We need a 5 inch FPV quadcopter for our catalogue. The buyers are college drone courses, flying clubs and small film crews. They fly it hard and they crash it, so a smashed corner must be repairable with hand tools and no soldering. Plan for 3,000 a year and a build cost under $400, with the video set but without the pack. We have mills, lathes, routers, presses, moulding machines, printers and a board line, plus the usual outside suppliers for castings, extrusions, springs, rubber, sheet metal and plating.

It flies on a six-cell 22.2 V pack of 225 g with an XT60 plug, which can load its seat with 25 N in hard turns. It also carries an action camera of up to 160 g on the usual three-prong foot with an M5 bolt. Keep it under 550 g without pack and camera. Loaded, it should lift at least five times its weight in bursts, and each motor's support must take 15 N of lift. It has to drop into a case bay 350 wide, 300 long and 125 mm high with propellers and antennas on. No propeller may show within 60° either side of straight ahead in the pilot's camera. That camera tilts by hand from 0 to 40° up and must stay where it's put. It's flown in dry weather, 0 to 40 °C, off grass and grit.

These have to fit: our 20 mm wide digital camera with M2 side threads; its transmitter, 33.5 mm square, on M2 at 25.5 mm; two 88 mm SMA antennas; a 21 mm square GPS module; a 915 MHz receiver with its dipole; and a USB-C port for set-up. Propellers go on a 5 mm shaft with an M5 nut and flight boards on the 20 x 20 mm M3 pattern, so people can buy spares anywhere.

## Design

## What the brief loads

Loaded mass is at most 550 + 225 + 160 = 935 g, so five times the weight is 46 N, or 11.5 N per propeller. The frame cases are 15 N up at one motor and 25 N on the pack's seat. The case bay and the clear view decide the plan.

## Where the propellers go

Blades turn at the height of the body, so the discs must pass beside it. The nose, with its air scoops, is 44 mm wide. With about 6 mm to the blade tips, the front motors stand 181 mm apart.

| Layout | Length over discs | View clear of propellers | Result |
|---|---|---|---|
| Square X, 181 mm each way | 181 + 127 = 308 mm | about 55° each side | too long, and blades in view |
| Narrow X, discs over the body | 263 mm | – | blades would strike the deck's edge |
| Wide front, motor lines 136 mm apart | 263 mm | 70° each side at worst | chosen |

The rear motors are 169 mm apart. Front and rear discs clear each other by 9 mm. The front arms point 16° forward and the rear arms 48.5° back. Overall width is 308 mm.

An upright 88 mm antenna on the tail's seat at 37.4 mm would reach 125 mm, the bay's full height. Leaned back 35° and out 9°, the antennas top out at 112 mm.

## Arms that break one at a time

A one-piece frame is lighter in screws, but one broken corner then means stripping the whole craft. I use four separate arms, clamped between a bottom and a middle plate. They butt on a centre key, with three M3 screws each. An arm has no countersinks, so one shape turned over serves left and right.

| Laminate, 6 x 9.4 mm arm | Stress at 15 N | Tip movement | Result |
|---|---|---|---|
| Carbon fibre | same | about 0.3 mm | stiff, but dear, and it conducts and shields antennas |
| Phenolic | 21 MPa | 2 mm | chosen for cost |

The rear arm is the worst, with 78 mm from motor to plate edge: 15 x 78 / (9.4 x 6² / 6) = 21 MPa, against roughly 100 MPa for phenolic laminate. The price is stiffness. With about 45 g at its tip, the arm rings at 65 Hz at most, since its clamped root gives a little too. That is 3,900 rpm, well below hover, but the flight controller steers in that band: its filter and gains must be worked out before release, or the arm thickened.

## The deck and the pack

The pack lies on a 2.5 mm deck, on six posts 21 mm long. Taking 25 N at the middle of a 50 mm span, M = 25 x 50 / 4 = 312 N mm. At the narrow waist, less the shallow recesses, that gives 15 MPa. Two waists let 20 mm straps pass under the deck. The board bolts end 3.5 mm below it, which leaves the straps their room.

## Lift from direct drive

A 127 mm three-blade propeller of about 100 mm pitch, at 30,000 rpm and with an assumed thrust coefficient of 0.16, gives 0.16 x 1.2 x 500² x 0.127⁴ = 12.5 N. Four give 50 N, or 5.8 times the 875 g loaded weight.

| Per rotor | Needed | Available |
|---|---|---|
| Torque, full throttle | 0.13 N m (estimate) | 0.1 rated, 0.22 peak |
| Current at 0.005 N m/A | 26 A | 20 A rated, 44 A peak |
| Hover speed | 12,400 rpm | 30,000 rpm loaded |

Full throttle is therefore a burst. At rated torque, lift is 12.5 x 0.1 / 0.13 = 9.6 N each, still 4.5 times the weight. A reducer would add mass and teeth to strip. A 1900 rpm/V outrunner already runs at the propeller's speed.

The stator, 23 mm across, is bonded on an aluminium base with two shielded 4 x 9 x 4 bearings. Propeller thrust draws the shaft up, and the screw, O-ring and shim below it pass that to the lower bearing, which sits against a shoulder. Magnets are bonded inside a steel ring, so the ring and not the glue holds them at speed.

## A camera that stays put

The camera hangs between two milled cheeks. An M2 screw on each side draws a silicone bush against it, and friction holds the angle. A toothed plate would hold harder but only in steps, and it would pass vibration. The cheeks' toes stand ahead of the camera's bezel at every tilt, by 0.8 mm at the closest.

## What each piece is made of

At 3,000 a year, moulds pay for shaped plastic. Flat laminate pieces are routed and need no mould or die.

| Pieces | Material | Process and what it asks |
|---|---|---|
| Arms, plates, key | phenolic laminate | routed; rounded inner corners |
| Side panels | ABS | moulded; draft |
| Arm guards, camera mount, tail block | TPU | moulded; steel sleeves under the guard and mount screws |
| Receiver bay and cover | PP | moulded; snap hooks without slides |
| Propellers, both hands | PC | moulded; gate sunk under the nut |
| Wire covers | PC | sawn from channel |
| Battery pad | EPDM | die cut |
| Camera dampers | silicone | moulded |
| Motor bases, bells | aluminium 7075-T6 | turned, then milled |
| Cheeks | aluminium 7075-T6 | milled |
| Bridge | aluminium 6061-T6 | milled |
| Posts | aluminium 6061-T6 | turned |
| Shafts | stainless steel 420 | turned, hardened, ground |
| Flux rings | steel 11SMnPb30 | turned, nickel plated |
| Three boards | FR4 | etched and reflowed |

Camera, transmitter, receiver, GPS, light controller and strips, antennas, stators, magnets, bearings, plug and screws are bought.

## Wires, heat and radio

Motor leads run along the arms under tinted covers and enter the body through small hoods. Two 12 AWG leads join the XT60 plug in the tail to the speed controller. A window in the middle plate bares the transmitter's base, and air leaves by gills in the side panels. The receiver's dipole passes under the rear arms. The USB lead has a loop, so the deck lifts while it is plugged in.

## Building and mending

1. Close the key and arms between the two plates. Fit the transmitter, receiver bay and posts.
2. Fit motors, guards and wire covers.
3. Wire tail block and speed controller on the bench, lower them together, and solder the motor leads from above.
4. Add the flight controller, cheeks, bridge, receiver, panels and camera.
5. Close the deck, fit pad and mount, and put the propellers on last.

To change an arm, unscrew its motor and guard, peel off its cover and take out the bottom plate's 16 screws. The motor stays on its leads. Spare stators are sold on their bases with both bearings fitted, since the bond and the press fits are no work for hand tools.

## Check against the brief

| Target | Verdict |
|---|---|
| 350 x 300 x 125 mm | met: 308 x 263 x 112 |
| Under 550 g | met: 490 g |
| Five times weight in bursts | 5.8 calculated; to be tested |
| 15 N at each motor | met on arm stress: 21 of roughly 100 MPa |
| 25 N from the pack | met on deck stress: 15 of roughly 100 MPa |
| 160 g action camera | to be tested: soft TPU prongs may sway. The pack's hard turns put 25 x 160 / 225 = 18 N on them, and the sway under that is still to be calculated |
| 60° clear view | met: 70° at 40° tilt |
| Tilt 0 to 40°, stays put | range met; grip to be tested |
| Corner repair without soldering | missed in part: arm, guard, rotor and propeller change without solder, but a smashed stator's leads are soldered to the speed controller. Before release, each motor lead needs a plug-in joint clear of the light strips, and each spare stator its halves of them. Under a strip 2.6 mm is free, and only 8 mm of the front cover lies past it, so joint, cover, strip and the run of the leads have to be worked out together, for the motor's 44 A peak. The model still lacks these joints |
| Listed units and spares | met: 19.6 mm between the camera's soft bushes, transmitter on M2 at 25.5 mm, 21 mm GPS pocket, boards on M3 at 20 x 20 mm, 5 mm shafts with M5 nuts |
| Dry, 0 to 40 °C, grit | to be tested: shields only, and a 0.2 mm air gap. How hot the 10.8 W transmitter and the speed controller get in 40 °C air isn't worked out yet |
| 3,000 a year | not shown: the processes suit it, but machine hours for 12,000 motor bases, 12,000 bells and 6,000 cheeks have to be added up |
| $400 | not costed, and must be priced before release; phenolic sheet, one arm shape per pair and sawn covers serve it |

Weak spots that stay open:
- The arms are flexible, and their crash strength is untested. Drop tests must settle whether 6 mm is thick enough.
- Rear blade tips pass about 3 mm from the side panels in plan. What the arms' bend and twist take of that needs a sum.
- There is no fuse, and the buyer has yet to be asked whether that will do. Full throttle draws more than the 60 A that plug and leads bear for good, so the flight controller holds the throttle to 60 A, or to 176 A for two seconds.
- The camera's tilt has no end stops; the cheeks need marks at 0 and 40°.

design.py (build123d, millimetres) builds the pieces and their assembly, and ends with product, the parts list, where each made piece names the folder of its shop programs. Its other words: bodies: what moves as one, the first standing still; joins: how the copies of a body hold; joints: a tree, each at 0 in the pose drawn; holds_by: the pair that keeps a setting, or hand, or load; cables: drawn only; order: each copy with the way it comes from, and how far; show: about six seconds of the product at work; in_place: wound, tied or threaded where it sits; carries: the load of its use; yearly: how many are made in a year; spec: the ratings, loads, sizes and flows of such a product; drives: what moves each axis; tools: tool points with their payload; balances: it walks, flies, swims or balances; tolerances: datums, sizes and fits that matter, by piece. Part 1 of 3:

FILE: design.py
"""5 inch deadcat FPV quadcopter. The nose points to -y, so +x is the craft's left."""

import functools
import math

from build123d import *


# ---------------------------------------------------------------- layout
FRONT_MOTOR, FRONT_ANGLE = (90.5, -68), -16
REAR_MOTOR, REAR_ANGLE = (84.5, 68), 48.5
FOOT_H, PLATE_T, ARM_T, POST_H = 5, 2.5, 6, 21
ARM_Z = FOOT_H + PLATE_T
MIDDLE_Z = ARM_Z + ARM_T
FLOOR_Z = MIDDLE_Z + PLATE_T
TOP_Z = FLOOR_Z + POST_H
DECK_Z = TOP_Z + PLATE_T
BODY_HALF, DECK_HALF = 18.3, 16
DRAFT = 0.7

# ---------------------------------------------------------------- screws
M3, M3_CLEAR, M3_CORE, M3_SINK = 3, 3.2, 2.5, 6.7
M2, M2_CLEAR, M2_CORE, M2_SINK = 2, 2.2, 1.6, 4.5
PRESS_NUT_HOLE, M3_NUT_H, M2_NUT_H, LOCK_NUT_H = 4.2, 2.4, 1.6, 1.8
SLEEVE_D, SLEEVE_H = 4, 2.5  # steel, where a motor or deck screw passes through soft plastic
HEAD_SEAT_D, HEAD_SEAT_DEPTH = 6.2, 0.6  # lets the arm screws fill their nuts

# ---------------------------------------------------------------- arms, plates, posts
ARM_W, ROOT_GAP = 9.4, 0.1
MOTOR_PCD, MOTOR_RELIEF, TIP_HOLE = 16, 7, 11.3
PAD_HALF, PAD_CORNER, PAD_TIP, PAD_TIP_HALF = 8.6, 7.8, 15, 1.8
POST_X, POST_D, POST_THREAD = 11.5, 5, 8
FRONT_POST_Y, MIDDLE_POST_Y, REAR_POST_Y = -55, -5, 45
FRONT_EAR, REAR_EAR = -62, -78  # along the arm, from the motor
FRONT_ARM_SCREWS, REAR_ARM_SCREWS = [(13, -47.5), (3.8, -45.8)], [(13.5, -12.3), (3.8, -25.2)]
KEY_HALF, KEY_WAIST_X = 16, 6
KEY_FRONT, KEY_REAR = (-36, -38.5), (-30, -25)  # at the waist and at the ends
STACK_Y, STACK_PITCH = -30, 20  # mini stack, 20 x 20
DECK_FRONT, DECK_REAR = -81.7, 48.8
DECK_NOTCH = [(5, 45), (8.8, DECK_REAR)]
RELIEF_DEPTH, RELIEF_R, PAD_T, PAD_R = 1.2, 0.8, 1.5, 0.5
DECK_RELIEFS = [[(-2.6, 22.6), (3, 18), (3, 13.2), (-2.6, 17.8)], [(-2.6, 16.6), (3, 12), (3, 8), (-2.6, 12.6)], [(-2.6, 11.4), (3, 6.8), (3, 2.4), (-2.6, 7)],
                [(-5, -18), (3, -7.4), (3, -14), (4.1, -15.5), (4.1, -32.4), (-5, -26.4)]]
PAD_OUTLINE = [(-9.7, 38), (-6.8, 41), (-4, 41), (-4, 31), (1.8, 26), (3.3, 26), (3.3, 41), (6.8, 41), (9.7, 38), (9.7, 3), (7.3, 1.2), (7.3, -10.3), (11.3, -13), (11.3, -47),
               (7.4, -50.4), (7.4, -41.3), (-5, -33), (-6.2, -33.7), (-6.2, -41.5), (-10, -46.5), (-11.3, -46.5), (-11.3, -16.3), (-6.2, -9), (-6.2, 0.8), (-9.7, 3.5)]
PAD_WINDOW = [(-3.9, 24.8), (4.1, 18.3), (4.1, -13.5), (5.2, -15), (5.2, -34.6), (-6.2, -27), (-6.2, -17.5), (0.7, -8.4), (0.7, 2.6), (-3.9, 6.4)]

# ---------------------------------------------------------------- motor 2306.5, heights from the arm's top face
LUG_D, LUG_H, BASE_D, LEDGE_D = 5.2, 4, 12.8, 12.2
TUBE_D, TUBE_TOP, TUBE_BORE = 11, 14.3, 8
BEARING_BORE, BEARING_D, BEARING_W, INNER_RING_D, OUTER_RING_BORE = 4, 9, 4, 5.6, 6  # bearing 684
BALL_D, BALL_CIRCLE, BALL_PLAY = 1.3, 6.5, 0.03
LOWER_BEARING_Z, UPPER_BEARING_Z = 2.5, TUBE_TOP - BEARING_W
STATOR_D, STATOR_H, STATOR_Z, TEETH = 23, 6.5, 7, 12
YOKE_D, TOOTH_W, SHOE_T, COIL_W, COIL_END = 13.6, 1.7, 0.8, 3.3, 1.6
AIR_GAP, MAGNET_T, MAGNET_H, MAGNET_ARC, POLES, GLUE_GAP = 0.2, 1.47, 7, 21, 14, 0.03
BELL_D, RING_BORE, RING_Z, RING_TOP = 28.4, 26.4, 5.8, 15.1
MAGNET_TOP, COMB_Z, COMB_PLAY = 13.6, 12.1, 0.2  # the spigot's teeth stand between the magnets; degrees of play on each side
RIM_BORE, RIM_TOP, DISH_Z, DISH_D, SPOKE_TOP, SEAT_Z, SEAT_D = 24.6, 15.8, 15.8, 21, 18.2, 18.5, 12.6
SPOKES, SPOKE_ROOT_W, SPOKE_TIP_W, SPOKE_POINT_W, SPOKE_POINT_Z, SPOKE_SLOT, WINDOW_IN, WINDOW_OUT = 5, 5, 3.6, 1, 16.4, 1.6, 6.8, 12.2
SHAFT_END, SHAFT_TOP, SHAFT_SEAT_D, COLLAR_D, SHAFT_STEP_D, SHAFT_THREAD = 1.2, 31.3, 5.2, 6.8, 5.4, 6.5
PROP_THREAD, PROP_PITCH, THREAD_START = 5, 0.8, 22.5
PRESS, RING_PRESS, BEARING_GRIP = 0.03, 0.04, 0.006  # bell on shaft; flux ring on bell; outer rings N7
SEAT_LIMITS = (-0.019, -0.004)  # N7, from the bearing's 9 mm
JOURNAL_PLAY = 0.007  # g5: the shaft slides through the inner rings, and the O-ring preloads them
SERRATIONS, SERRATION_DEPTH = 16, 0.25  # they grip the propeller's hub
SHIM_T, O_RING_CORD = 0.5, 1

# ---------------------------------------------------------------- propeller, 127 mm, 4 inch pitch
HUB_D, HUB_H, HUB_BORE, BLADES = 13.4, 6.5, 5.1, 3
HUB_CORE_D, HUB_CORE_H, HUB_CORE_R = 1.6, 4, 4.6
GATE_WELL_D, GATE_WELL_DEPTH = 2.2, 0.6  # keeps the gate's vestige below the nut's flange
LEADING_EDGE = 1.05
AEROFOIL = [(0, 0), (0.15, 0.7), (0.4, 1), (0.75, 0.93), (0.88, 0.62), (1, 0)]  # along the chord; share of the swell over the nearer edge
# radius; leading edge y, z; trailing edge y, z; thickness; trailing edge's thickness; camber. The root swells into the hub: 27 MPa there at 36,500 rpm, and 35 at most further out.
BLADE = [(4, 3.8, 4.4, -3.4, 1.6, 4.4, 1.05, 0), (6, 4.3, 4.8, -3.7, 1.2, 3.9, 1.05, 0.1), (7.5, 4.6, 5.2, -3.9, 0.8, 2.9, 1.05, 0.25), (9.5, 4.8, 5.5, -4.1, 0.3, 2.4, 1.05, 0.35),
         (13, 5.2, 5.7, -4.3, -0.5, 1.9, 1.05, 0.4), (22, 5.5, 5.8, -4.6, -1.2, 1.5, 1.05, 0.5), (32, 4.9, 5.7, -4.9, 0.7, 1.25, 1, 0.45), (42, 3.3, 5.5, -5.3, 2.2, 1.15, 0.6, 0.4),
         (52, 0.8, 5.4, -6.2, 3.3, 1.1, 0.35, 0.3), (58.5, -1.3, 5.4, -7.2, 3.9, 1.1, 0.3, 0.2), (61.5, -3.1, 5.3, -7.7, 4.2, 1.1, 0.3, 0.1), (63, -5.6, 5.1, -7.9, 4.6, 1.1, 0.4, 0)]
NUT_FLANGE_D, NUT_H = 11.4, 5.5
# name, motor, direction of its arm, first blade, first spoke
ROTORS = [("front left", FRONT_MOTOR, FRONT_ANGLE, 77, 58), ("rear right", (-REAR_MOTOR[0], REAR_MOTOR[1]), 180 - REAR_ANGLE, 73, 8),
          ("front right", (-FRONT_MOTOR[0], FRONT_MOTOR[1]), 180 - FRONT_ANGLE, 102, 16), ("rear left", REAR_MOTOR, REAR_ANGLE, 99, 66)]

# ---------------------------------------------------------------- arm guard and wire cover
GUARD_WALL = [(-2.4, 10.3, 0.5), (8.5, 10.3, 1), (17.6, 2.2, 0.5), (16.9, 0)]
GUARD_FOOT = [(-2.4, 10, 0.5), (8.2, 10, 1), (16.6, 2, 0.5)]
GUARD_SOLE = [(-1.2, 7.6, 0.5), (6.8, 7.6, 1), (12.4, 1.6, 0.5)]
GUARD_PARTING, GUARD_FLOOR, GUARD_BORE = 6, SLEEVE_H + 0.2, 6.2
GUARD_HOLLOWS = [(9.5, 5), (1.6, 3.6)]  # along the arm, diameter
COVER_H, COVER_WALL, COVER_R = 4.8, 1, 1.8
FRONT_COVER, REAR_COVER = (-13, -56), (-22, -75.5)
STRIP_L, STRIP_W, STRIP_T, STRIP_INSET = 34, 5, 1.2, 1

# ---------------------------------------------------------------- camera cage
CHEEK_X, CHEEK_T, CHEEK_INNER_BEVEL, CHEEK_OUTER_BEVEL = 13.8, 6, 1.8, 1
CHEEK_IN, CHEEK_OUT = CHEEK_X - CHEEK_T / 2, CHEEK_X + CHEEK_T / 2
CHEEK_STEP_Y = DECK_FRONT - 0.2
CHEEK_NOSE = [(-112.5, ARM_Z), (-112.5, 12), (-110, 15.6), (-104.3, 33.2), (-88.5, DECK_Z)]
CHEEK_BACK = [(-72, DECK_Z), (-65.6, 24), (-65.6, ARM_Z)]
CHEEK_WINDOWS, CHEEK_WINDOW_R = [[(-84, 10.7), (-75.5, 10.7), (-75.5, 14.5), (-84, 14.5)], [(-84, 21.5), (-69.5, 21.5), (-71.5, 26.5), (-84, 26.5)]], 1.7
CHEEK_TOP_SCREW_Y, CHEEK_FOOT_SCREWS_Y, CHEEK_THREAD, CHEEK_DRILL = -77.5, (-103, -71), 6.5, 8
PIVOT_Y, PIVOT_Z, CAMERA_TILT, CAMERA_MOST_TILT = -91.5, 20.5, 23, 40
CAMERA_W, CAMERA_BACK, CAMERA_FRONT, BEZEL_BACK, LENS_FACE, BEZEL_D, BARREL_D, GLASS_D = 20, 9.5, 3.5, 11, 15.5, 22.8, 19, 15.6
LENS_RING_D, BEZEL_LIP, LIP_HALF, LIP_RAMP, BARREL_SCREW_Y, BARREL_SCREW_D = 16.8, 1.2, 4.5, 3, -5.6, 2.6
DAMPER_D, DAMPER_GRIP, DAMPER_L, DAMPER_FLANGE_D, DAMPER_FLANGE_T, WASHER_T, WAVE_WASHER_T = 8, 0.3, 5, 11, 1, 0.3, 0.5
BRIDGE_Z, BRIDGE_TOP, BRIDGE_FRONT, BRIDGE_SCREW, BRIDGE_THREAD, BRIDGE_DRILL = 33.4, DECK_Z - 0.2, -86.4, (-84.2, 35.6), 5, 6.5
FIN_PITCH, FIN_T, FIN_Z, FIN_STEP, FIN_SLOPE, FIN_TIPS = 2.7, 1.1, 35.4, 0.2, 30, (-87.8, -89, -90.7, -91.4, -90.7, -89, -87.8)

# ---------------------------------------------------------------- action camera mount, heights from the deck
MOUNT_BASE = [(4.8, -59.3, 1), (6, -55.5, 2), (9.5, -51.3, 2), (13.8, -51.3, 2), (16.3, -54, 2), (16.3, -71.5), (17, -72.5), (17, DECK_FRONT, 1)]
MOUNT_T, MOUNT_HALF, MOUNT_NOSE, MOUNT_NOSE_HALF, MOUNT_STOP_H = SLEEVE_H + 0.2, 10.3, -85.7, 5.3, 10.1
PRONG_Y, PRONG_Z, PRONG_T, PRONG_SLOT, PRONG_BOLT = -65.1, 7.7, 3.1, 3.2, 5.2  # three-prong action camera standard: fingers of R7.5, M5 bolt
PRONG_HALF, PRONG_TOP, PRONG_R = 5.1, 13.4, 4.3  # a millimetre of wall round the nut
PRONG_NUT_AF, PRONG_NUT_H, PRONG_NUT_X, PRONG_NUT_GRIP = 8, 2.5, -7.2, 0.4  # the standard's captive M5 nut

# ---------------------------------------------------------------- side panel
PANEL_WALL, PANEL_TOP, PANEL_LOW = 1.4, DECK_Z - 0.2, FOOT_H
# y; x at the top edge, at the widest and at the lowest edge; z where the widest part ends above and below
PANEL_SKIN = [(-94, 17.9, 22, 17.9, 25, 10.5), (-78, 17.9, 22, 17.9, 25, 10.5), (-60, 17.9, 19.6, 17.9, 27, 12), (-52, 17.9, BODY_HALF, 17.9, 37.5, 12), (2, 17.9, BODY_HALF, 17.9, 37.5, 12),
              (6, 17.1, BODY_HALF, 17.9, 34, 12), (38, 17.1, BODY_HALF, 17.9, 34, 12), (46, 17.1, 19.1, 17.9, 33, 26), (52, 17.1, BODY_HALF, 17.9, 33, 12), (60, 17.1, BODY_HALF, 17.9, 33, 12), (64, 16.2, 16.6, 16.2, 33, 12)]
PANEL_INNER = [(16.9, -100), (16.9, -61), (16.4, -59.5), (16.4, 49.5), (15.9, 50.5), (15.9, 70)]
PANEL_EDGE = [(63, FLOOR_Z), (63, 29), (58, 35), (49, TOP_Z + 0.2), (7, TOP_Z + 0.2), (3, PANEL_TOP), (-15, PANEL_TOP), (-17, 34), (-37.5, 34), (-39.5, PANEL_TOP), (-81.3, PANEL_TOP), (-81.3, 25), (-85, 10), (-92, 6.4), (-92, PANEL_LOW),
              (-72, PANEL_LOW), (-65.5, MIDDLE_Z), (-65.5, FLOOR_Z)]
HOODS, HOOD_X, HOOD_TOP, HOOD_MOUTH = [(-52.5, -42), (-14, 1)], 21.2, 26, 24.4
PANEL_LEDGE = [(16.3, 5.5), (14.7, 10.4), (16.3, 15.5), (18, 15.5), (18, 5.5)]  # closes the front of the rear strap's slot
GILLS, GILL_Y, GILL_PITCH, GILL_W, GILL_Z, GILL_LEAN = 5, 9.5, 5.6, 3.4, (18.5, 32.5), 4  # the transmitter's air leaves here
EYE_D, EYE_BORE, EYE_T, LOW_EYE_Z = 7.8, 5.5, 1.5, 27
SCOOP_SCREW, SCOOP_BOSS_D, SCOOP_RECESS_D, SCOOP_HOLE = (-78.5, 18), 7, 4.6, 2.6  # a sunk screw holds the air scoop to the cheek

# ---------------------------------------------------------------- tail block
TAIL_FRONT, TAIL_REAR, TAIL_HALF, TAIL_WALL, TAIL_STEP_Z, TAIL_TOP, TAIL_ROOF = 49.3, 79.8, 15.7, 2.1, 40.2, 44, 4.5
TAIL_PLAN = [(4.8, 45.3, 1), (8.7, TAIL_FRONT, 1), (TAIL_HALF, TAIL_FRONT, 1), (TAIL_HALF, 62, 5), (14.3, TAIL_REAR, 3)]
TAIL_ROOM = [(5.2, 44.6), (9.6, 49), (9.8, TAIL_FRONT + TAIL_WALL), (TAIL_HALF - TAIL_WALL, TAIL_FRONT + TAIL_WALL), (TAIL_HALF - TAIL_WALL, 62), (12.6, 77.4)]
HOOD_FRONT, XT_FACE, XT_TILT = 53, (0, 59.3, 42.2), 15
XT_PINS, XT_SCREWS, XT_W, XT_T, XT_H, XT_FLANGE_T, XT_CAVITY, XT_CUP = 7.2, 20.6, 16, 8.3, 10.5, 2.5, 8, 4.5  # XT60 panel plug
XT_NUT_Z, XT_NUT_AF, NUT_SEAT_HALF = -5.5, 4, 3.8  # the nuts lie in hexagon pockets
XT_SLIT_W, XT_SLIT_Z = 0.35, -5
XT_FLANGE = [(8.6, -5, 1), (10, -3.7, 1), (14, -3.7, 1.5), (14, 3.7, 1.5), (10, 3.7, 1), (8.6, 5, 1)]
SMA_SEAT, SMA_LEAN, SMA_SPLAY, SMA_WALL = (8.5, 69.8, 37.4), 35, 9, 2.5
SMA_D, SMA_PITCH, SMA_HOLE, SMA_AF, SMA_HEX_H, SMA_NUT_H, SMA_STUD, SMA_TAIL = 6.35, 25.4 / 36, 6.5, 8, 1.8, 1.6, 7, 8  # SMA, 1/4-36 UNS
SPARE_HOLE = [(2.4, 68.2, 0.6), (2.4, 72.8, 2.3)]
OUTLET_HALF, OUTLET_TOP = 3.4, 23  # for the cooling air, under the GPS tray
COUPLING_TOP, ANTENNA_L, ANTENNA_HEAD_D, ANTENNA_HEAD_H = 9.3, 88, 13.8, 15
GPS_FACE, GPS_TILT, GPS_PATCH, GPS_BOARD, GPS_STEP, GPS_H = (0, 88.4, 34), 25, 18, 21, 4, 8
TRAY_W, TRAY_RIM, TRAY_FLOOR, TRAY_CORNER, TRAY_SWELL, CLIP_L, CLIP_LIP = 23.8, -2.6, 1.5, 1.9, 0.7, 8, 0.5
TAIL_SCREW, TAIL_BOSS_D, TAIL_PILOT, TAIL_PILOT_DEPTH, SLEEVE_BORE = (7.5, 81.5), 6, 2.3, 8, 5.2

# ---------------------------------------------------------------- receiver bay
BAY_HALF, BAY_FRONT, BAY_REAR, BAY_Z, BAY_WALL, BAY_EAR_T, BAY_CATCH_Z = 8.3, 39, 74, 4.1, 1.2, 1.5, 11
HOOK_W, HOOK_T, HOOK_BARB, HOOK_L = 5, 1, 0.5, BAY_CATCH_Z - BAY_Z + 0.2
BAY_SPACER_D = 4.5  # in the ears, so that the rear posts are clamped through metal
DIPOLE_Y, DIPOLE_HALF, DIPOLE_D, DIPOLE_SLEEVE_D, DIPOLE_CAP = 52, 73, 1.7, 3.2, 14
DIPOLE_Z = BAY_Z + DIPOLE_SLEEVE_D / 2
RECEIVER, RECEIVER_Y, LEAD_HOLE_Y = (11, 18, 3.5), 61.8, 48

# ---------------------------------------------------------------- electronics
BOARD_T, BOARD_HOLE, BOARD_R = 1.6, 4, 1
ESC_W, ESC_L, TONGUE_W, TONGUE_L, FC_W = 31, 42, 13, 2, 30
GROMMET_D, GROMMET_SHORT, GROMMET_LONG = 6, 2, 3
GROMMET_H = GROMMET_SHORT + BOARD_T + GROMMET_LONG
STACK_Z = FLOOR_Z + M3_NUT_H  # full nuts lift the live underside clear of the arm screws
ESC_Z, FC_Z = STACK_Z + GROMMET_SHORT, STACK_Z + GROMMET_H + GROMMET_LONG
MOTOR_PAD_X, MOTOR_PADS_Y, BATTERY_PAD, BATTERY_HOLE = 11.2, (4.7, 15, 18.95), (3.2, 18.5), 3.2  # from the stack's centre
FC_SIDE_SOCKET, USB_PLUG_X, LIGHT_PLUG_X, SOCKET_MOUTH = (11, -3.5), 3.5, -4, 2.6  # JST SH sockets, from the stack's centre
CAP_D, CAP_L, CAP_LEGS, CAP_LEG_D, CAP_HOLE, CAP_HOLE_Y = 10, 12, 5, 0.6, 0.9, 21.75  # short, to stand clear of the hot transmitter
CAP_REACH, CAP_RISE, CAP_LEG_L = 1.6, 1, 3.4  # its legs are bent down into holes of their own
CAP_Y, CAP_Z = STACK_Y + CAP_HOLE_Y + CAP_REACH, ESC_Z + BOARD_T + CAP_RISE
BEAD_W, BEAD_H, BEAD_Y = 7, 3.2, (-1, 4)
VTX_W, VTX_H, VTX_PITCH, VTX_Y, VTX_HOOD_H = 33.5, 13, 25.5, 24, 3
VTX_RIBS, VTX_RIB_PITCH, VTX_RIB = (14.9, 10.3), 1.7, (3, 1.2, 0.8)
VTX_WINDOW = (20, 27, 4)  # bares the transmitter's base to the airstream
USB_Y, USB_W, USB_T, USB_H = -56.6, 8.9, 3.3, 6.5  # USB Type-C
USB_SCREW, USB_SPACER, USB_BOARD_T = (7.2, -63.5), 1.5, 1.2  # the mouth stands level with the mount's base, so a full-size plug seats
USB_BOARD_Z = TOP_Z - USB_SPACER - USB_BOARD_T
LIGHT_UNIT, LIGHT_UNIT_Y = (18, 11, 3.5), -71.5

UP = (Align.CENTER, Align.CENTER, Align.MIN)
DOWN = (Align.CENTER, Align.CENTER, Align.MAX)
SLOPE = math.tan(math.radians(DRAFT))


# ================================================================ outlines
def neighbours(corners):
    """Each corner, with the directions to the one before and the one after."""
    points = [Vector(*c[:2]) for c in corners]
    return [(c, p, (points[k - 1] - p).normalized(), (points[(k + 1) % len(points)] - p).normalized()) for k, (c, p) in enumerate(zip(corners, points))]


def anticlockwise(corners):
    area = sum(a[0] * b[1] - b[0] * a[1] for a, b in zip(corners, corners[1:] + corners[:1]))
    return corners if area > 0 else corners[::-1]


def outline(corners, radius=0):
    """A face with straight sides. A corner (x, y, r) is rounded by r, the others by radius."""
    arcs = []
    for corner, p, back, on in neighbours(anticlockwise(corners)):
        r, half = corner[2] if len(corner) > 2 else radius, math.radians(back.get_angle(on)) / 2
        reach = r / math.tan(half)
        arcs.append((p + back * reach, p + (back + on).normalized() * (r / math.sin(half) - r), p + on * reach) if reach > 1e-6 else (p,))
    edges = []
    for arc, following in zip(arcs, arcs[1:] + arcs[:1]):
        edges += [Edge.make_three_point_arc(*arc)] if len(arc) > 1 else []
        edges.append(Edge.make_line(arc[-1], following[0]))
    return Face(Wire(edges))


def inset(corners, by):
    """The same outline with every side moved inward."""
    moved = []
    for corner, p, back, on in neighbours(anticlockwise(corners)):
        turn = on.cross(back).Z
        q = p + (back + on) * (by / turn)
        moved.append((q.X, q.Y, *(max(r - by * math.copysign(1, turn), 0.1) for r in corner[2:])))
    return moved


def mirrored(half):
    """A whole outline from its half at x >= 0."""
    return half + [(-c[0], *c[1:]) for c in half[::-1] if c[0]]


def about_arm(half):
    """A whole outline from its half at y >= 0."""
    return half + [(c[0], -c[1], *c[2:]) for c in half[::-1] if c[1]]


def rectangle(x0, x1, y0, y1, *radius):
    return [(x0, y0, *radius), (x1, y0, *radius), (x1, y1, *radius), (x0, y1, *radius)]


def tapered(low, z0, high, z1, plane=Plane.XY):
    """A solid with straight flanks between two outlines."""
    return Solid.make_loft([(plane.offset(z) * outline(c)).outer_wire() for c, z in ((low, z0), (high, z1))], ruled=True)


def drafted(corners, z0, z1, plane=Plane.XY, draft=DRAFT):
    """An outline at z0, drawn to z1 with draft."""
    return tapered(anticlockwise(corners), z0, inset(corners, abs(z1 - z0) * math.tan(math.radians(draft))), z1, plane)


def prism(corners, start, end, plane=Plane.XY):
    return Solid.extrude(plane.offset(start) * outline(corners), plane.z_dir * (end - start))


def polar(r, degrees):
    return r * math.cos(math.radians(degrees)), r * math.sin(math.radians(degrees))


def on_arm(motor, angle, along, across=0, *rest):
    """A point given along and across an arm, from its motor."""
    (ax, ay), (bx, by) = polar(along, angle), polar(across, angle + 90)
    return (motor[0] + ax + bx, motor[1] + ay + by, *rest)


def pair(x, *rest):
    return [(x, *rest), (-x, *rest)]


def square(pitch, y=0):
    return pair(pitch / 2, y - pitch / 2) + pair(pitch / 2, y + pitch / 2)


on_front = functools.partial(on_arm, FRONT_MOTOR, FRONT_ANGLE)
on_rear = functools.partial(on_arm, REAR_MOTOR, REAR_ANGLE)
LUG_ANGLES = (45, -45, 135, -135)
MOTOR_SCREWS = [polar(MOTOR_PCD / 2, a) for a in LUG_ANGLES]
ARM_SCREWS = [p for s in FRONT_ARM_SCREWS + REAR_ARM_SCREWS for p in pair(*s)]
FRONT_POSTS, MIDDLE_POSTS, REAR_POSTS = (pair(POST_X, y) for y in (FRONT_POST_Y, MIDDLE_POST_Y, REAR_POST_Y))
CHEEK_FOOT_SCREWS = [p for y in CHEEK_FOOT_SCREWS_Y for p in pair(CHEEK_X, y)]
MOUNT_SCREWS = FRONT_POSTS + pair(CHEEK_X, CHEEK_TOP_SCREW_Y)
STACK_BOLTS, VTX_SCREWS = square(STACK_PITCH, STACK_Y), square(VTX_PITCH, VTX_Y)
MOTOR_PAD = [(-22, ARM_W / 2, 20), (-8.5, PAD_HALF, 4), (PAD_CORNER, PAD_HALF, 2), (PAD_TIP, PAD_TIP_HALF, 1)]


# ================================================================ frame
def arm(place, root, screws):
    with BuildPart() as part:
        with BuildSketch():
            add(outline([place(*c) for c in about_arm(MOTOR_PAD)] + root))
        extrude(amount=ARM_T)
        with Locations(*[place(*p) for p in MOTOR_SCREWS], place(TIP_HOLE), *screws):
            Hole(M3_CLEAR / 2)
        with Locations(place(0)):
            Hole(MOTOR_RELIEF / 2)
    return part.part


def make_front_arm():
    root = [on_front(-64.5, -ARM_W / 2, 9), (18.5, -63.5, 1.5), (10, -63.5, 3), (ROOT_GAP, -50, 2), (ROOT_GAP, KEY_FRONT[0] - ROOT_GAP, 1),  # the root
            (KEY_WAIST_X, KEY_FRONT[0] - ROOT_GAP, 2), (KEY_HALF, KEY_FRONT[1] - ROOT_GAP, 2), on_front(-56, ARM_W / 2, 20)]
    return arm(on_front, root, FRONT_ARM_SCREWS + FRONT_POSTS[:1])


def make_rear_arm():
    root = [on_rear(-76, -ARM_W / 2, 20), (17.5, -17, 4), (KEY_HALF, KEY_REAR[1] + ROOT_GAP, 1), (KEY_WAIST_X, KEY_REAR[0] + ROOT_GAP, 2),  # the root
            (ROOT_GAP, KEY_REAR[0] + ROOT_GAP, 1), (ROOT_GAP, -14, 3), (6.5, -1.5, 3), (18.5, 4.5, 10), on_rear(-76, ARM_W / 2, 20)]
    return arm(on_rear, root, REAR_ARM_SCREWS + MIDDLE_POSTS[:1])


def make_centre_key():
    with BuildPart() as part:
        with BuildSketch():
            add(outline(mirrored([(KEY_WAIST_X, KEY_FRONT[0], 2), (KEY_HALF, KEY_FRONT[1], 1), (KEY_HALF, KEY_REAR[1], 1), (KEY_WAIST_X, KEY_REAR[0], 2)])))
        extrude(amount=ARM_T)
    return part.part


def ears(rear_ear):
    """The side of both lower plates, from the front arm's ear to behind the rear arm's."""
    return [on_front(FRONT_EAR, -ARM_W / 2 + 0.3, 1.5), on_front(FRONT_EAR, ARM_W / 2, 1.5), (BODY_HALF, -40.2, 2), (BODY_HALF, -15.5, 3),
            on_rear(rear_ear, -ARM_W / 2, 1.5), on_rear(rear_ear, ARM_W / 2, 1.5)]


def make_bottom_plate():
    half = [(7.4, -106, 1.5), (9, -108.5, 1), (CHEEK_OUT, -108.5, 2), (CHEEK_OUT, -64, 4), (23, -57, 8), *ears(REAR_EAR - 2), (BODY_HALF, 4, 4), (8, 1, 4)]
    with BuildPart() as part:
        with BuildSketch():
            add(outline(mirrored(half)))
            add(outline(rectangle(-4, 4, -18, -4, 3)), mode=Mode.SUBTRACT)  # drain
        extrude(amount=PLATE_T)
        with Locations(*FRONT_POSTS, *MIDDLE_POSTS, *CHEEK_FOOT_SCREWS):
            Hole(M3_CLEAR / 2)
        with Locations(*[Pos(*p) * Rot(180, 0, 0) for p in ARM_SCREWS]):
            CounterBoreHole(M3_CLEAR / 2, HEAD_SEAT_D / 2, HEAD_SEAT_DEPTH)
    return part.part


def make_middle_plate():
    half = [(17.6, -65, 2), (BODY_HALF, -55.5, 2), *ears(REAR_EAR), (BODY_HALF, 4, 3), (BODY_HALF, 60, 3), (TAIL_HALF, 64, 3), (14.3, 79, 3), (10.5, 85.5, 3)]
    with BuildPart() as part:
        with BuildSketch():
            add(outline(mirrored(half)))
            with Locations((0, VTX_Y)):
                RectangleRounded(*VTX_WINDOW, mode=Mode.SUBTRACT)
            add(outline(rectangle(-4, 4, LEAD_HOLE_Y - 3, LEAD_HOLE_Y + 3, 2)), mode=Mode.SUBTRACT)  # way of the receiver's lead
        extrude(amount=PLATE_T)
        with Locations(*ARM_SCREWS):
            Hole(PRESS_NUT_HOLE / 2)
        with Locations(*FRONT_POSTS, *MIDDLE_POSTS, *REAR_POSTS, *pair(*TAIL_SCREW)):
            Hole(M3_CLEAR / 2)
        with Locations(*VTX_SCREWS):
            Hole(M2_CLEAR / 2)
        with Locations(*[Pos(*p) * Rot(180, 0, 0) for p in STACK_BOLTS]):
            CounterSinkHole(M3_CLEAR / 2, M3_SINK / 2, counter_sink_angle=90)
    return part.part


def make_top_plate():
    half = [(DECK_HALF + 0.3, DECK_FRONT, 1), (DECK_HALF + 0.3, -54, 2), (DECK_HALF, -40, 2), (14.7, -38, 2), (14.7, -16.5, 2), (DECK_HALF, -14.5, 2), (DECK_HALF, 5, 3), (13, 14, 4), (13, 36.5, 4),
            (DECK_HALF, 42, 3), (DECK_HALF, DECK_REAR, 2), (*DECK_NOTCH[1], 1.5), (*DECK_NOTCH[0], 1.5)]
    with BuildPart() as part:
        with BuildSketch():
            add(outline(mirrored(half)))
            with Locations((0, USB_Y)):
                SlotOverall(USB_W + 0.4, USB_T + 0.4, mode=Mode.SUBTRACT)
        extrude(amount=PLATE_T)
        with BuildSketch(Plane.XY.offset(PLATE_T)):
            add([outline(corners, RELIEF_R) for corners in DECK_RELIEFS])
        extrude(amount=-RELIEF_DEPTH, mode=Mode.SUBTRACT)
        with Locations(*MOUNT_SCREWS):
            Hole(M3_CLEAR / 2)
        with Locations(*[(*p, PLATE_T) for p in MIDDLE_POSTS + REAR_POSTS]):
            CounterSinkHole(M3_CLEAR / 2, M3_SINK / 2, counter_sink_angle=90)
        with Locations(*pair(*USB_SCREW, PLATE_T)):
            CounterSinkHole(M2_CLEAR / 2, M2_SINK / 2, counter_sink_angle=90)
    return part.part


def make_battery_pad():
    with BuildPart() as part:
        with BuildSketch():
            add(outline(PAD_OUTLINE, PAD_R))
            add(outline(PAD_WINDOW, PAD_R), mode=Mode.SUBTRACT)
        extrude(amount=PAD_T)
    return part.part


def make_post():
    with BuildPart() as part:
        Cylinder(POST_D / 2, POST_H, align=UP)
        chamfer(part.edges().filter_by(GeomType.CIRCLE), 0.3)
        Hole(M3_CORE / 2)
        with Locations((0, 0, 0), (0, 0, POST_H - POST_THREAD)):
            Cylinder(M3 / 2, POST_THREAD, align=UP, mode=Mode.SUBTRACT)
    return part.part


def make_arm_guard():
    with BuildPart() as part:
        add(tapered(about_arm(GUARD_SOLE), 0, about_arm(GUARD_FOOT), GUARD_PARTING))
        add(drafted(about_arm(GUARD_WALL), GUARD_PARTING, MIDDLE_Z))
        seat = inset(about_arm([(-6, PAD_HALF), *MOTOR_PAD[2:]]), -0.1)
        add(drafted(seat, ARM_Z, MIDDLE_Z + 1, draft=-DRAFT), mode=Mode.SUBTRACT)
        with Locations(*MOTOR_SCREWS[:2]):
            Hole(SLEEVE_D / 2)
            Cone(GUARD_BORE / 2 + 0.1, GUARD_BORE / 2, ARM_Z - GUARD_FLOOR, align=UP, mode=Mode.SUBTRACT)
        for x, d in GUARD_HOLLOWS:
            with Locations((x, 0, ARM_Z)):
                Cone(d / 2 - 0.1, d / 2, ARM_Z - GUARD_FLOOR, align=DOWN, mode=Mode.SUBTRACT)
    return part.part


COVER_SECTION = mirrored([(ARM_W / 2, COVER_H, COVER_R), (ARM_W / 2, 0)])
COVER_ROOM = mirrored([(ARM_W / 2 - COVER_WALL, COVER_H - COVER_WALL, COVER_R - COVER_WALL), (ARM_W / 2 - COVER_WALL, 0)])


def wire_cover(span):
    with BuildPart() as part:
        with BuildSketch(Plane.YZ):
            add(outline(COVER_SECTION))
            add(outline(COVER_ROOM), mode=Mode.SUBTRACT)
        extrude(amount=span[0] - span[1])
    return part.part


def make_front_wire_cover():
    return wire_cover(FRONT_COVER)


def make_rear_wire_cover():
    return wire_cover(REAR_COVER)


# ================================================================ motor
def turned(profile):
    """A solid about z from corners (radius, z)."""
    with BuildPart() as part:
        with BuildSketch(Plane.XZ):
            add(outline(profile))
        revolve(axis=Axis.Z)
    return part.part


FLANGE_R, SEAT_R, TUBE_R, SPIGOT_R = (MOTOR_PCD + LUG_D) / 2, (BEARING_D - BEARING_GRIP) / 2, TUBE_D / 2 - GLUE_GAP, (RING_BORE + RING_PRESS) / 2


def make_motor_base():
    with BuildPart() as part:
        with BuildSketch() as cross:
            Circle(BASE_D / 2)
            for angle in LUG_ANGLES[:2]:
                SlotOverall(2 * FLANGE_R, LUG_D, rotation=angle)
            fillet(cross.vertices().filter_by(lambda v: abs(math.hypot(v.X, v.Y) - BASE_D / 2) < 0.01 and abs(v.X * v.Y) > 1), 1.6)
        extrude(amount=LUG_H)
        add(turned([(0, LUG_H), (LEDGE_D / 2, LUG_H), (LEDGE_D / 2, STATOR_Z), (TUBE_R, STATOR_Z), (TUBE_R, TUBE_TOP - 0.3), (TUBE_R - 0.3, TUBE_TOP), (0, TUBE_TOP)]))
        add(turned([(0, 0), (SEAT_R + 0.3, 0), (SEAT_R, 0.3), (SEAT_R, LOWER_BEARING_Z + BEARING_W), (TUBE_BORE / 2, LOWER_BEARING_Z + BEARING_W), (TUBE_BORE / 2, UPPER_BEARING_Z), (SEAT_R, UPPER_BEARING_Z),
                    (SEAT_R, TUBE_TOP - 0.3), (SEAT_R + 0.3, TUBE_TOP), (0, TUBE_TOP)]), mode=Mode.SUBTRACT)
        with Locations(*MOTOR_SCREWS):
            Hole(M3 / 2)
    return part.part


BELL_OUTSIDE = [(SEAT_D / 2, SEAT_Z), (SEAT_D / 2, SPOKE_TOP), (DISH_D / 2, 17.5), (BELL_D / 2, SPOKE_POINT_Z), (BELL_D / 2, RING_TOP)]
BELL_INSIDE = [(RIM_BORE / 2, COMB_Z), (RIM_BORE / 2, 15), (DISH_D / 2, DISH_Z), (SHAFT_SEAT_D / 2 + 0.3, DISH_Z), (SHAFT_SEAT_D / 2, DISH_Z + 0.3), (SHAFT_SEAT_D / 2, SEAT_Z)]


def bell_openings():
    """One window between two spokes, and the slot of the spoke on the x axis."""
    with BuildSketch() as sketch:
        Circle(WINDOW_OUT)
        Circle(WINDOW_IN, mode=Mode.SUBTRACT)
        flank = [(WINDOW_IN - 2, SPOKE_ROOT_W / 2 + 0.2), (WINDOW_OUT + 1, SPOKE_TIP_W / 2)]
        other = [on_arm((0, 0), 360 / SPOKES, x, -y) for x, y in flank[::-1]]
        add(outline(flank + [polar(BELL_D, 180 / SPOKES)] + other), mode=Mode.INTERSECT)
        fillet(sketch.vertices(), 0.9)
        with Locations(((WINDOW_IN + WINDOW_OUT - 0.4) / 2, 0)):
            SlotOverall(WINDOW_OUT - WINDOW_IN - 0.4, SPOKE_SLOT)
    return sketch.sketch


def rim_step():
    """Where the rim lies lower than two spokes' points."""
    flank = [(WINDOW_OUT - 2.2, SPOKE_TIP_W / 2 + 0.8), (BELL_D / 2 + 1, SPOKE_POINT_W / 2)]
    return outline(flank + [polar(BELL_D * 0.7, 180 / SPOKES)] + [on_arm((0, 0), 360 / SPOKES, x, -y) for x, y in flank[::-1]])


def magnet_notch():
    return outline([(0, 0), *[polar(BELL_D / 2 + 1, angle) for angle in (-COMB_PLAY, MAGNET_ARC + COMB_PLAY)]])


def make_bell():
    with BuildPart() as part:
        add(turned(BELL_OUTSIDE + [(SPIGOT_R, RING_TOP), (SPIGOT_R, COMB_Z + 0.3), (SPIGOT_R - 0.3, COMB_Z)] + BELL_INSIDE))
        with BuildSketch():
            with PolarLocations(0, POLES):
                add(magnet_notch())
        extrude(amount=MAGNET_TOP, mode=Mode.SUBTRACT)
        with BuildSketch(Plane.XY.offset(RIM_TOP)):
            with PolarLocations(0, SPOKES):
                add(rim_step())
        extrude(amount=SEAT_Z, mode=Mode.SUBTRACT)
        with BuildSketch():
            with PolarLocations(0, SPOKES):
                add(bell_openings())
        extrude(amount=SEAT_Z, mode=Mode.SUBTRACT)
        groove = prism([(0, SEAT_Z - SERRATION_DEPTH), *pair(SERRATION_DEPTH + 0.1, SEAT_Z + 0.1)], SHAFT_SEAT_D / 2 - 0.3, SEAT_D / 2 + 0.3, Plane.YZ)
        with PolarLocations(0, SERRATIONS):
            add(groove, mode=Mode.SUBTRACT)
    return part.part


def make_flux_ring():
    inner, outer = RING_BORE / 2, BELL_D / 2
    with BuildPart() as part:
        with BuildSketch(Plane.XZ):
            add(outline([(inner, RING_Z), (outer - 0.4, RING_Z), (outer, RING_Z + 0.4), (outer, RING_TOP), (inner + 0.2, RING_TOP), (inner, RING_TOP - 0.2)]))
        revolve(axis=Axis.Z)
    return part.part


JOURNAL_R, SHAFT_SEAT_R = (BEARING_BORE - JOURNAL_PLAY) / 2, (SHAFT_SEAT_D + PRESS) / 2
SHAFT_LOWER = [(JOURNAL_R - 0.15, SHAFT_END), (JOURNAL_R, SHAFT_END + 0.3), (JOURNAL_R, TUBE_TOP), (SHAFT_STEP_D / 2, TUBE_TOP), (SHAFT_STEP_D / 2, TUBE_TOP + 0.5), (COLLAR_D / 2, TUBE_TOP + 0.5), (COLLAR_D / 2, DISH_Z)]
SHAFT_UPPER = [(SHAFT_SEAT_R, DISH_Z), (SHAFT_SEAT_R, SEAT_Z - 0.4), (PROP_THREAD / 2, SEAT_Z - 0.1), (PROP_THREAD / 2, SHAFT_TOP - 0.5), (PROP_THREAD / 2 - 0.5, SHAFT_TOP)]


def make_shaft():
    with BuildPart() as part:
        with BuildSketch(Plane.XZ):
            add(outline([(M3_CORE / 2, SHAFT_END)] + SHAFT_LOWER + SHAFT_UPPER + [(M3_CORE / 2, SHAFT_TOP)]))
        revolve(axis=Axis.Z)
        with Locations((0, 0, SHAFT_END)):
            Cylinder(M3 / 2, SHAFT_THREAD, align=UP, mode=Mode.SUBTRACT)
    return part.part


def make_stator():
    with BuildPart() as part:
        with BuildSketch(Plane.XY.offset(STATOR_Z)):
            Circle(STATOR_D / 2)
            Circle(STATOR_D / 2 - SHOE_T, mode=Mode.SUBTRACT)
            with PolarLocations(STATOR_D / 2, TEETH, start_angle=180 / TEETH):
                Rectangle(3, 1.4, mode=Mode.SUBTRACT)
            with PolarLocations(STATOR_D / 2 - SHOE_T / 2, TEETH):
                Rectangle(5, TOOTH_W, align=(Align.MAX, Align.CENTER))
            Circle(YOKE_D / 2)
            Circle(TUBE_D / 2, mode=Mode.SUBTRACT)
        extrude(amount=STATOR_H)
    return part.part


def make_winding():
    inner, outer = YOKE_D / 2 + 0.1, STATOR_D / 2 - SHOE_T - 0.2
    with BuildPart() as coil:
        with BuildSketch(Plane.YZ.offset(inner)):
            with Locations((0, STATOR_Z + STATOR_H / 2)):
                SlotOverall(STATOR_H + 2 * COIL_END, COIL_W, rotation=90)
                Rectangle(TOOTH_W, STATOR_H, mode=Mode.SUBTRACT)
        extrude(amount=outer - inner)
    with BuildPart() as part:
        with PolarLocations(0, TEETH):
            add(coil.part)
        add(turned(rectangle(inner + 0.3, inner + 1.1, STATOR_Z - COIL_END - 0.4, STATOR_Z - COIL_END + 0.4)))  # links between the coils
    return part.part


def make_magnet():
    inner = STATOR_D / 2 + AIR_GAP
    with BuildPart() as part:
        with BuildSketch(Plane.XZ):
            add(outline(rectangle(inner, inner + MAGNET_T, MAGNET_TOP - MAGNET_H, MAGNET_TOP)))
        revolve(axis=Axis.Z, revolution_arc=MAGNET_ARC)
    return part.part


def ring(bore, outside, height):
    with BuildPart() as part:
        Cylinder(outside / 2, height, align=UP)
        Hole(bore / 2)
    return part.part


def bearing_ring(bore, outside, play, mode):
    with BuildPart() as part:
        add(ring(bore, outside, BEARING_W))
        with Locations((0, 0, BEARING_W / 2)):
            Torus(BALL_CIRCLE / 2, BALL_D / 2 + play, mode=mode)
    return part.part


def make_o_ring():
    with BuildPart() as part:
        Torus((BEARING_BORE + O_RING_CORD) / 2, O_RING_CORD / 2)
    return part.part


# ================================================================ propellers
def blade_section(station):
    """A cambered aerofoil: a round nose, and a thin trailing edge."""
    x, y0, z0, y1, z1, thickness, trailing, camber = station
    lead, trail, steps = Vector(x, y0, z0), Vector(x, y1, z1), [s for s, _ in AEROFOIL]
    along, edges = (trail - lead).normalized(), [LEADING_EDGE if s < 0.5 else trailing for s in steps]
    halves = [(edge + (thickness - edge) * share) / 2 for edge, (_, share) in zip(edges, AEROFOIL)]
    up, start, end = Vector(0, along.Z, -along.Y), lead + along * halves[0] * 0.8, trail - along * halves[-1] * 0.8
    upper, lower = ([start + (end - start) * s + up * (4 * camber * s * (1 - s) + side * half) for s, half in zip(steps, halves)] for side in (1, -1))
    return Wire([Edge.make_spline(upper, parameters=steps), Edge.make_three_point_arc(upper[-1], trail, lower[-1]),
                 Edge.make_spline(lower, parameters=steps), Edge.make_three_point_arc(lower[0], lead, upper[0])])


def propeller_blade():
    return Solid.make_loft([blade_section(s) for s in BLADE])


@functools.cache
def make_ccw_propeller():
    blade, ends = propeller_blade(), (HUB_D - HUB_H * SLOPE) / 2
    with BuildPart() as part:
        add(turned([(0, 0), (ends, 0), (HUB_D / 2, HUB_H / 2), (ends, HUB_H), (0, HUB_H)]))
        with PolarLocations(0, BLADES):
            add(blade)
        Hole(HUB_BORE / 2)
        with PolarLocations(HUB_CORE_R, 2 * BLADES, start_angle=30):
            Cone(HUB_CORE_D / 2, HUB_CORE_D / 2 - HUB_CORE_H * SLOPE, HUB_CORE_H, align=UP, mode=Mode.SUBTRACT)
        with Locations((HUB_CORE_R, 0, HUB_H)):
            Cone(GATE_WELL_D / 2 - GATE_WELL_DEPTH * SLOPE, GATE_WELL_D / 2, GATE_WELL_DEPTH, align=DOWN, mode=Mode.SUBTRACT)
    return part.part


def make_cw_propeller():
    with BuildPart() as part:
        add(make_ccw_propeller())
        mirror(about=Plane.XZ, mode=Mode.REPLACE)
    return part.part


def make_propeller_nut():
    with BuildPart() as part:
        add(turned([(0, 0), (NUT_FLANGE_D / 2, 0), (NUT_FLANGE_D / 2, 0.6), (3.8, 1.5), (3.8, NUT_H - 0.6), (3.2, NUT_H), (0, NUT_H)]))
        with BuildSketch():
            RegularPolygon(4, 6, major_radius=False)
        extrude(amount=NUT_H - 1.4)
        Hole(PROP_THREAD / 2)
    return part.part


# ================================================================ camera cage
CHEEK_PROFILE = CHEEK_NOSE + CHEEK_BACK


def cheek_bevel(size, x, way):
    """What the bevel takes off the nose's edge, on the face at x."""
    line = [(CHEEK_NOSE[0][0], ARM_Z - 5), *CHEEK_NOSE[1:4], on_arm(CHEEK_NOSE[4], math.degrees(math.atan2(CHEEK_NOSE[4][1] - CHEEK_NOSE[3][1], CHEEK_NOSE[4][0] - CHEEK_NOSE[3][0])), 30), (-50, ARM_Z - 5)]
    return prism(rectangle(-120, -82, 0, 45), x, x + way * size, Plane.YZ) - tapered(inset(line, size), x, anticlockwise(line), x + way * size, Plane.YZ)


def blind_thread(d, core, thread, drill):
    """A tapped blind hole, from z = 0 downward."""
    return turned([(0, 0), (d / 2, 0), (d / 2, -thread), (core / 2, -thread), (core / 2, -drill), (0, -drill - 0.3 * core)])

@functools.cache
def make_left_cheek():
    hole = blind_thread(M3, M3_CORE, CHEEK_THREAD, CHEEK_DRILL)
    with BuildPart() as part:
        with BuildSketch(Plane.YZ):
            add(outline(CHEEK_PROFILE))
            add(outline(rectangle(CHEEK_STEP_Y, -60, TOP_Z, DECK_Z + 1)), mode=Mode.SUBTRACT)
            add([outline(corners, CHEEK_WINDOW_R) for corners in CHEEK_WINDOWS], mode=Mode.SUBTRACT)
            with Locations((PIVOT_Y, PIVOT_Z)):
                Circle(DAMPER_D / 2, mode=Mode.SUBTRACT)
            with Locations(SCOOP_SCREW):
                Circle(M2 / 2, mode=Mode.SUBTRACT)
        extrude(amount=CHEEK_T / 2, both=True)
        add(cheek_bevel(CHEEK_OUTER_BEVEL, CHEEK_T / 2, -1), mode=Mode.SUBTRACT)
        add(cheek_bevel(CHEEK_INNER_BEVEL, -CHEEK_T / 2, 1), mode=Mode.SUBTRACT)
        with Locations(Pos(CHEEK_T / 2, *BRIDGE_SCREW) * Rot(0, 90, 0)):
            CounterSinkHole(M2_CLEAR / 2, M2_SINK / 2, counter_sink_angle=90)
        with Locations(Pos(0, CHEEK_TOP_SCREW_Y, TOP_Z), *[Pos(0, y, ARM_Z) * Rot(180, 0, 0) for y in CHEEK_FOOT_SCREWS_Y]):
            add(hole, mode=Mode.SUBTRACT)
    return part.part


def make_right_cheek():
    with BuildPart() as part:
        add(make_left_cheek())
        mirror(about=Plane.YZ, mode=Mode.REPLACE)
    return part.part


def bridge_plan():
    corners = [(CHEEK_IN, BRIDGE_FRONT), (CHEEK_IN, CHEEK_STEP_Y), (-CHEEK_IN, CHEEK_STEP_Y), (-CHEEK_IN, BRIDGE_FRONT)]
    for k, tip in enumerate(FIN_TIPS):
        x = (k - len(FIN_TIPS) // 2) * FIN_PITCH
        corners += [(x - FIN_T / 2, BRIDGE_FRONT, 0.78), (x - FIN_T / 2, tip, 0.4), (x + FIN_T / 2, tip, 0.4), (x + FIN_T / 2, BRIDGE_FRONT, 0.78)]
    return outline(corners)


def make_finned_bridge():
    hole = blind_thread(M2, M2_CORE, BRIDGE_THREAD, BRIDGE_DRILL)
    with BuildPart() as part:
        with BuildSketch(Plane.XY.offset(BRIDGE_Z)):
            add(bridge_plan())
        extrude(amount=BRIDGE_TOP - BRIDGE_Z)
        with BuildSketch(Plane.YZ):
            add(outline([(BRIDGE_FRONT, BRIDGE_TOP), (BRIDGE_FRONT - 6, BRIDGE_TOP), (BRIDGE_FRONT - 6, BRIDGE_TOP - 6 * math.tan(math.radians(FIN_SLOPE)))]))
            add(outline(rectangle(BRIDGE_FRONT - 6, BRIDGE_FRONT + FIN_STEP, BRIDGE_Z, FIN_Z)))
        extrude(amount=CHEEK_IN, both=True, mode=Mode.SUBTRACT)
        with Locations(*[Pos(side * CHEEK_IN, *BRIDGE_SCREW) * Rot(0, side * 90, 0) for side in (1, -1)]):
            add(hole, mode=Mode.SUBTRACT)
    return part.part


def make_camera_damper():
    with BuildPart() as part:
        Cylinder((DAMPER_D + DAMPER_GRIP) / 2, DAMPER_L, align=UP)
        chamfer(part.edges().sort_by(Axis.Z)[-1], 0.4)
        Cylinder(DAMPER_FLANGE_D / 2, DAMPER_FLANGE_T, align=DOWN)
        Hole(M2_CLEAR / 2)
    return part.part


def make_camera():
    with BuildPart() as part:
        with BuildSketch(Plane.YZ):
            add(outline(rectangle(-CAMERA_FRONT, CAMERA_BACK, -CAMERA_W / 2, CAMERA_W / 2, 2.6)))
        extrude(amount=CAMERA_W / 2, both=True)
        with BuildSketch(Plane.XZ):
            RectangleRounded(BARREL_D, BARREL_D, 7)
        extrude(amount=BEZEL_BACK)
        with BuildSketch(Plane.XZ.offset(BEZEL_BACK)) as bezel:
            Circle(BEZEL_D / 2)
            Rectangle(CAMERA_W, BEZEL_D, mode=Mode.INTERSECT)
            fillet(bezel.vertices(), 4)
        extrude(amount=LENS_FACE + BEZEL_LIP - BEZEL_BACK)
        with BuildSketch():
            for side in (1, -1):  # lips stay above and below the glass
                add(outline([(side * x, -y) for x, y in ((LIP_HALF, LENS_FACE + BEZEL_LIP), (LIP_HALF + LIP_RAMP, LENS_FACE), (CAMERA_W, LENS_FACE), (CAMERA_W, LENS_FACE + BEZEL_LIP))]))
        extrude(amount=BEZEL_D, both=True, mode=Mode.SUBTRACT)
        with Locations(Pos(0, 0.3 - LENS_FACE) * Rot(90, 0, 0)):
            Cone(LENS_RING_D / 2, LENS_RING_D / 2 + 1.5, BEZEL_LIP + 0.3, align=UP, mode=Mode.SUBTRACT)
            Cylinder(GLASS_D / 2, 1.2, align=DOWN, mode=Mode.SUBTRACT)
        with Locations((0, BARREL_SCREW_Y, BARREL_D / 2)):  # the lens's lock screw
            Cylinder(BARREL_SCREW_D / 2, 1, align=DOWN, mode=Mode.SUBTRACT)
            with Locations((0, 0, -1)):
                Cylinder(BARREL_SCREW_D / 2 - 0.4, 0.6, align=UP)
        with Locations(*pair(7.3, -7, BARREL_D / 2 - 1.2)):
            Box(1.8, 6, 4, mode=Mode.SUBTRACT)
        with Locations(*[Pos(side * CAMERA_W / 2, 0, 0) * Rot(0, side * 90, 0) for side in (1, -1)]):
            Cylinder(M2 / 2, 4.5, align=DOWN, mode=Mode.SUBTRACT)
    return part.part


def make_camera_lens():
    with BuildPart() as part:
        with BuildSketch():
            with BuildLine():
                Polyline((0, -LENS_FACE - 0.6), (0, 1.5 - LENS_FACE), (GLASS_D / 2, 1.5 - LENS_FACE), (GLASS_D / 2, 0.8 - LENS_FACE))
                TangentArc((0, -LENS_FACE - 0.6), (GLASS_D / 2, 0.8 - LENS_FACE), tangent=(1, 0))
            make_face()
        revolve(axis=Axis.Y)
    return part.part


def six_corners(across_flats, start=0):
    return [polar(across_flats / math.sqrt(3), start + 60 * k) for k in range(6)]


PRONG_NUT = Pos(PRONG_NUT_X, PRONG_Y, PRONG_Z) * Rot(0, -90, 0)


def prong_nut_pocket(length=4):
    return drafted(six_corners(PRONG_NUT_AF - PRONG_NUT_GRIP), 0, length, Plane(PRONG_NUT), -DRAFT)


def make_camera_mount():
    rear, stop = MOUNT_BASE[0][1], DECK_FRONT + 0.2
    side = [(PRONG_Y + PRONG_HALF + 0.1, 0), (PRONG_Y + PRONG_HALF - 0.1, PRONG_TOP, PRONG_R), (PRONG_Y - PRONG_HALF + 0.05, PRONG_TOP, PRONG_R), (PRONG_Y - PRONG_HALF - 0.05, 7), (-75.5, 7),
            (-77, MOUNT_STOP_H), (stop, MOUNT_STOP_H), (stop - 0.2, 0)]
    with BuildPart() as part:
        add(prism(side, -MOUNT_HALF, MOUNT_HALF, Plane.YZ))
        add(drafted(rectangle(-MOUNT_HALF, MOUNT_HALF, -90, -50), 0, PRONG_TOP + 1), mode=Mode.INTERSECT)
        nose = mirrored([(MOUNT_HALF - 0.2, stop + 0.4), (MOUNT_HALF - 0.2, stop), (MOUNT_NOSE_HALF, MOUNT_NOSE)])
        add(prism(nose, 0, 1.5))
        add(tapered(nose, 1.5, mirrored([(MOUNT_HALF - 0.4, stop + 0.4), (MOUNT_HALF - 0.4, stop), (MOUNT_HALF - 1.4, stop - 0.9)]), MOUNT_STOP_H))
        add(prism(mirrored(MOUNT_BASE), 0, MOUNT_T))
        for x in (PRONG_T / 2, -PRONG_T / 2 - PRONG_SLOT):
            add(drafted(rectangle(x, x + PRONG_SLOT, stop + 0.5, rear - 1.2), 0, PRONG_TOP + 1, draft=-DRAFT), mode=Mode.SUBTRACT)
            add(drafted(rectangle(x, x + PRONG_SLOT, rear - 3, rear + 1), 1.2, PRONG_TOP + 1, draft=-DRAFT), mode=Mode.SUBTRACT)
        with Locations(*MOUNT_SCREWS):
            Hole(SLEEVE_D / 2)
        with Locations(Pos(0, PRONG_Y, PRONG_Z) * Rot(0, 90, 0)):
            Hole(PRONG_BOLT / 2)
        add(prong_nut_pocket(), mode=Mode.SUBTRACT)
    return part.part


# ================================================================ side panels
def panel_skin(shift=0):
    """All that lies inboard of the panel's outer face, or of its inner face."""
    def section(y, top, widest, low, upper, lower):
        corners = [(5, PANEL_LOW - 1), (low - shift - 0.3, PANEL_LOW - 1), (widest - shift, lower), (widest - shift, upper), (top - shift - 0.1, PANEL_TOP + 0.4), (5, PANEL_TOP + 0.4)]
        return Wire.make_polygon([(x, y, z) for x, z in corners])

    with BuildPart() as part:
        add(Solid.make_loft([section(*row) for row in PANEL_SKIN], ruled=True))
        for y0, y1 in HOODS:
            grow = 1.5 - 0.9 * shift
            add(tapered(rectangle(y0 - grow - 2, y1 + grow + 2, 13, HOOD_TOP + 4.5 - 1.6 * shift), 15, rectangle(y0 - grow, y1 + grow, 13, HOOD_TOP - 0.8 * shift), HOOD_X - shift, Plane.YZ))
    return part.part


SCOOP_SEAT = Pos(CHEEK_OUT, *SCOOP_SCREW) * Rot(0, 90, 0)


@functools.cache
def panel_room():
    """The hollow side of the panel, under a flange along its rear slope."""
    with BuildPart() as part:
        add(panel_skin(PANEL_WALL))
        add(prism([(61.6, 0), (61.6, 28.5), (57.2, 33.7), (49.6, 35.6), (49.2, 45), (-99, 45), (-99, 0)], 0, 30, Plane.YZ), mode=Mode.INTERSECT)
        add(prism([(0, -100), *PANEL_INNER, (0, 70)], -5, 50))
        with Locations(SCOOP_SEAT):
            Cone(SCOOP_BOSS_D / 2, SCOOP_BOSS_D / 2 + 0.1, 6, align=UP, mode=Mode.SUBTRACT)
    return part.part


PANEL_EYES = [(FRONT_POST_Y, LOW_EYE_Z), (MIDDLE_POST_Y, LOW_EYE_Z), *[(y, TOP_Z - EYE_T) for y in (FRONT_POST_Y, MIDDLE_POST_Y, REAR_POST_Y)]]


def panel_eye(y, z):
    r, root = EYE_D / 2, 20
    with BuildPart() as part:
        add(prism([(POST_X - r, y - r + 0.05, r - 0.1), (root, y - r - 0.1), (root, y + r + 0.1), (POST_X - r, y + r - 0.05, r - 0.1)], z - 1, z + EYE_T + 1))
        add(drafted(rectangle(y - 6, y + 6, z - 0.04, z + EYE_T + 0.04), root, 5, Plane.YZ, 0.6), mode=Mode.INTERSECT)
        add(panel_skin(PANEL_WALL / 2), mode=Mode.INTERSECT)
    return part.part


def panel_ledge():
    with BuildPart() as part:
        add(prism(PANEL_LEDGE, TOP_Z - EYE_T - 1, TOP_Z + 1))
        add(drafted(rectangle(0, 20, TOP_Z - EYE_T, TOP_Z + 0.2), 18, 12, Plane.YZ), mode=Mode.INTERSECT)
        add(panel_skin(PANEL_WALL / 2), mode=Mode.INTERSECT)
    return part.part
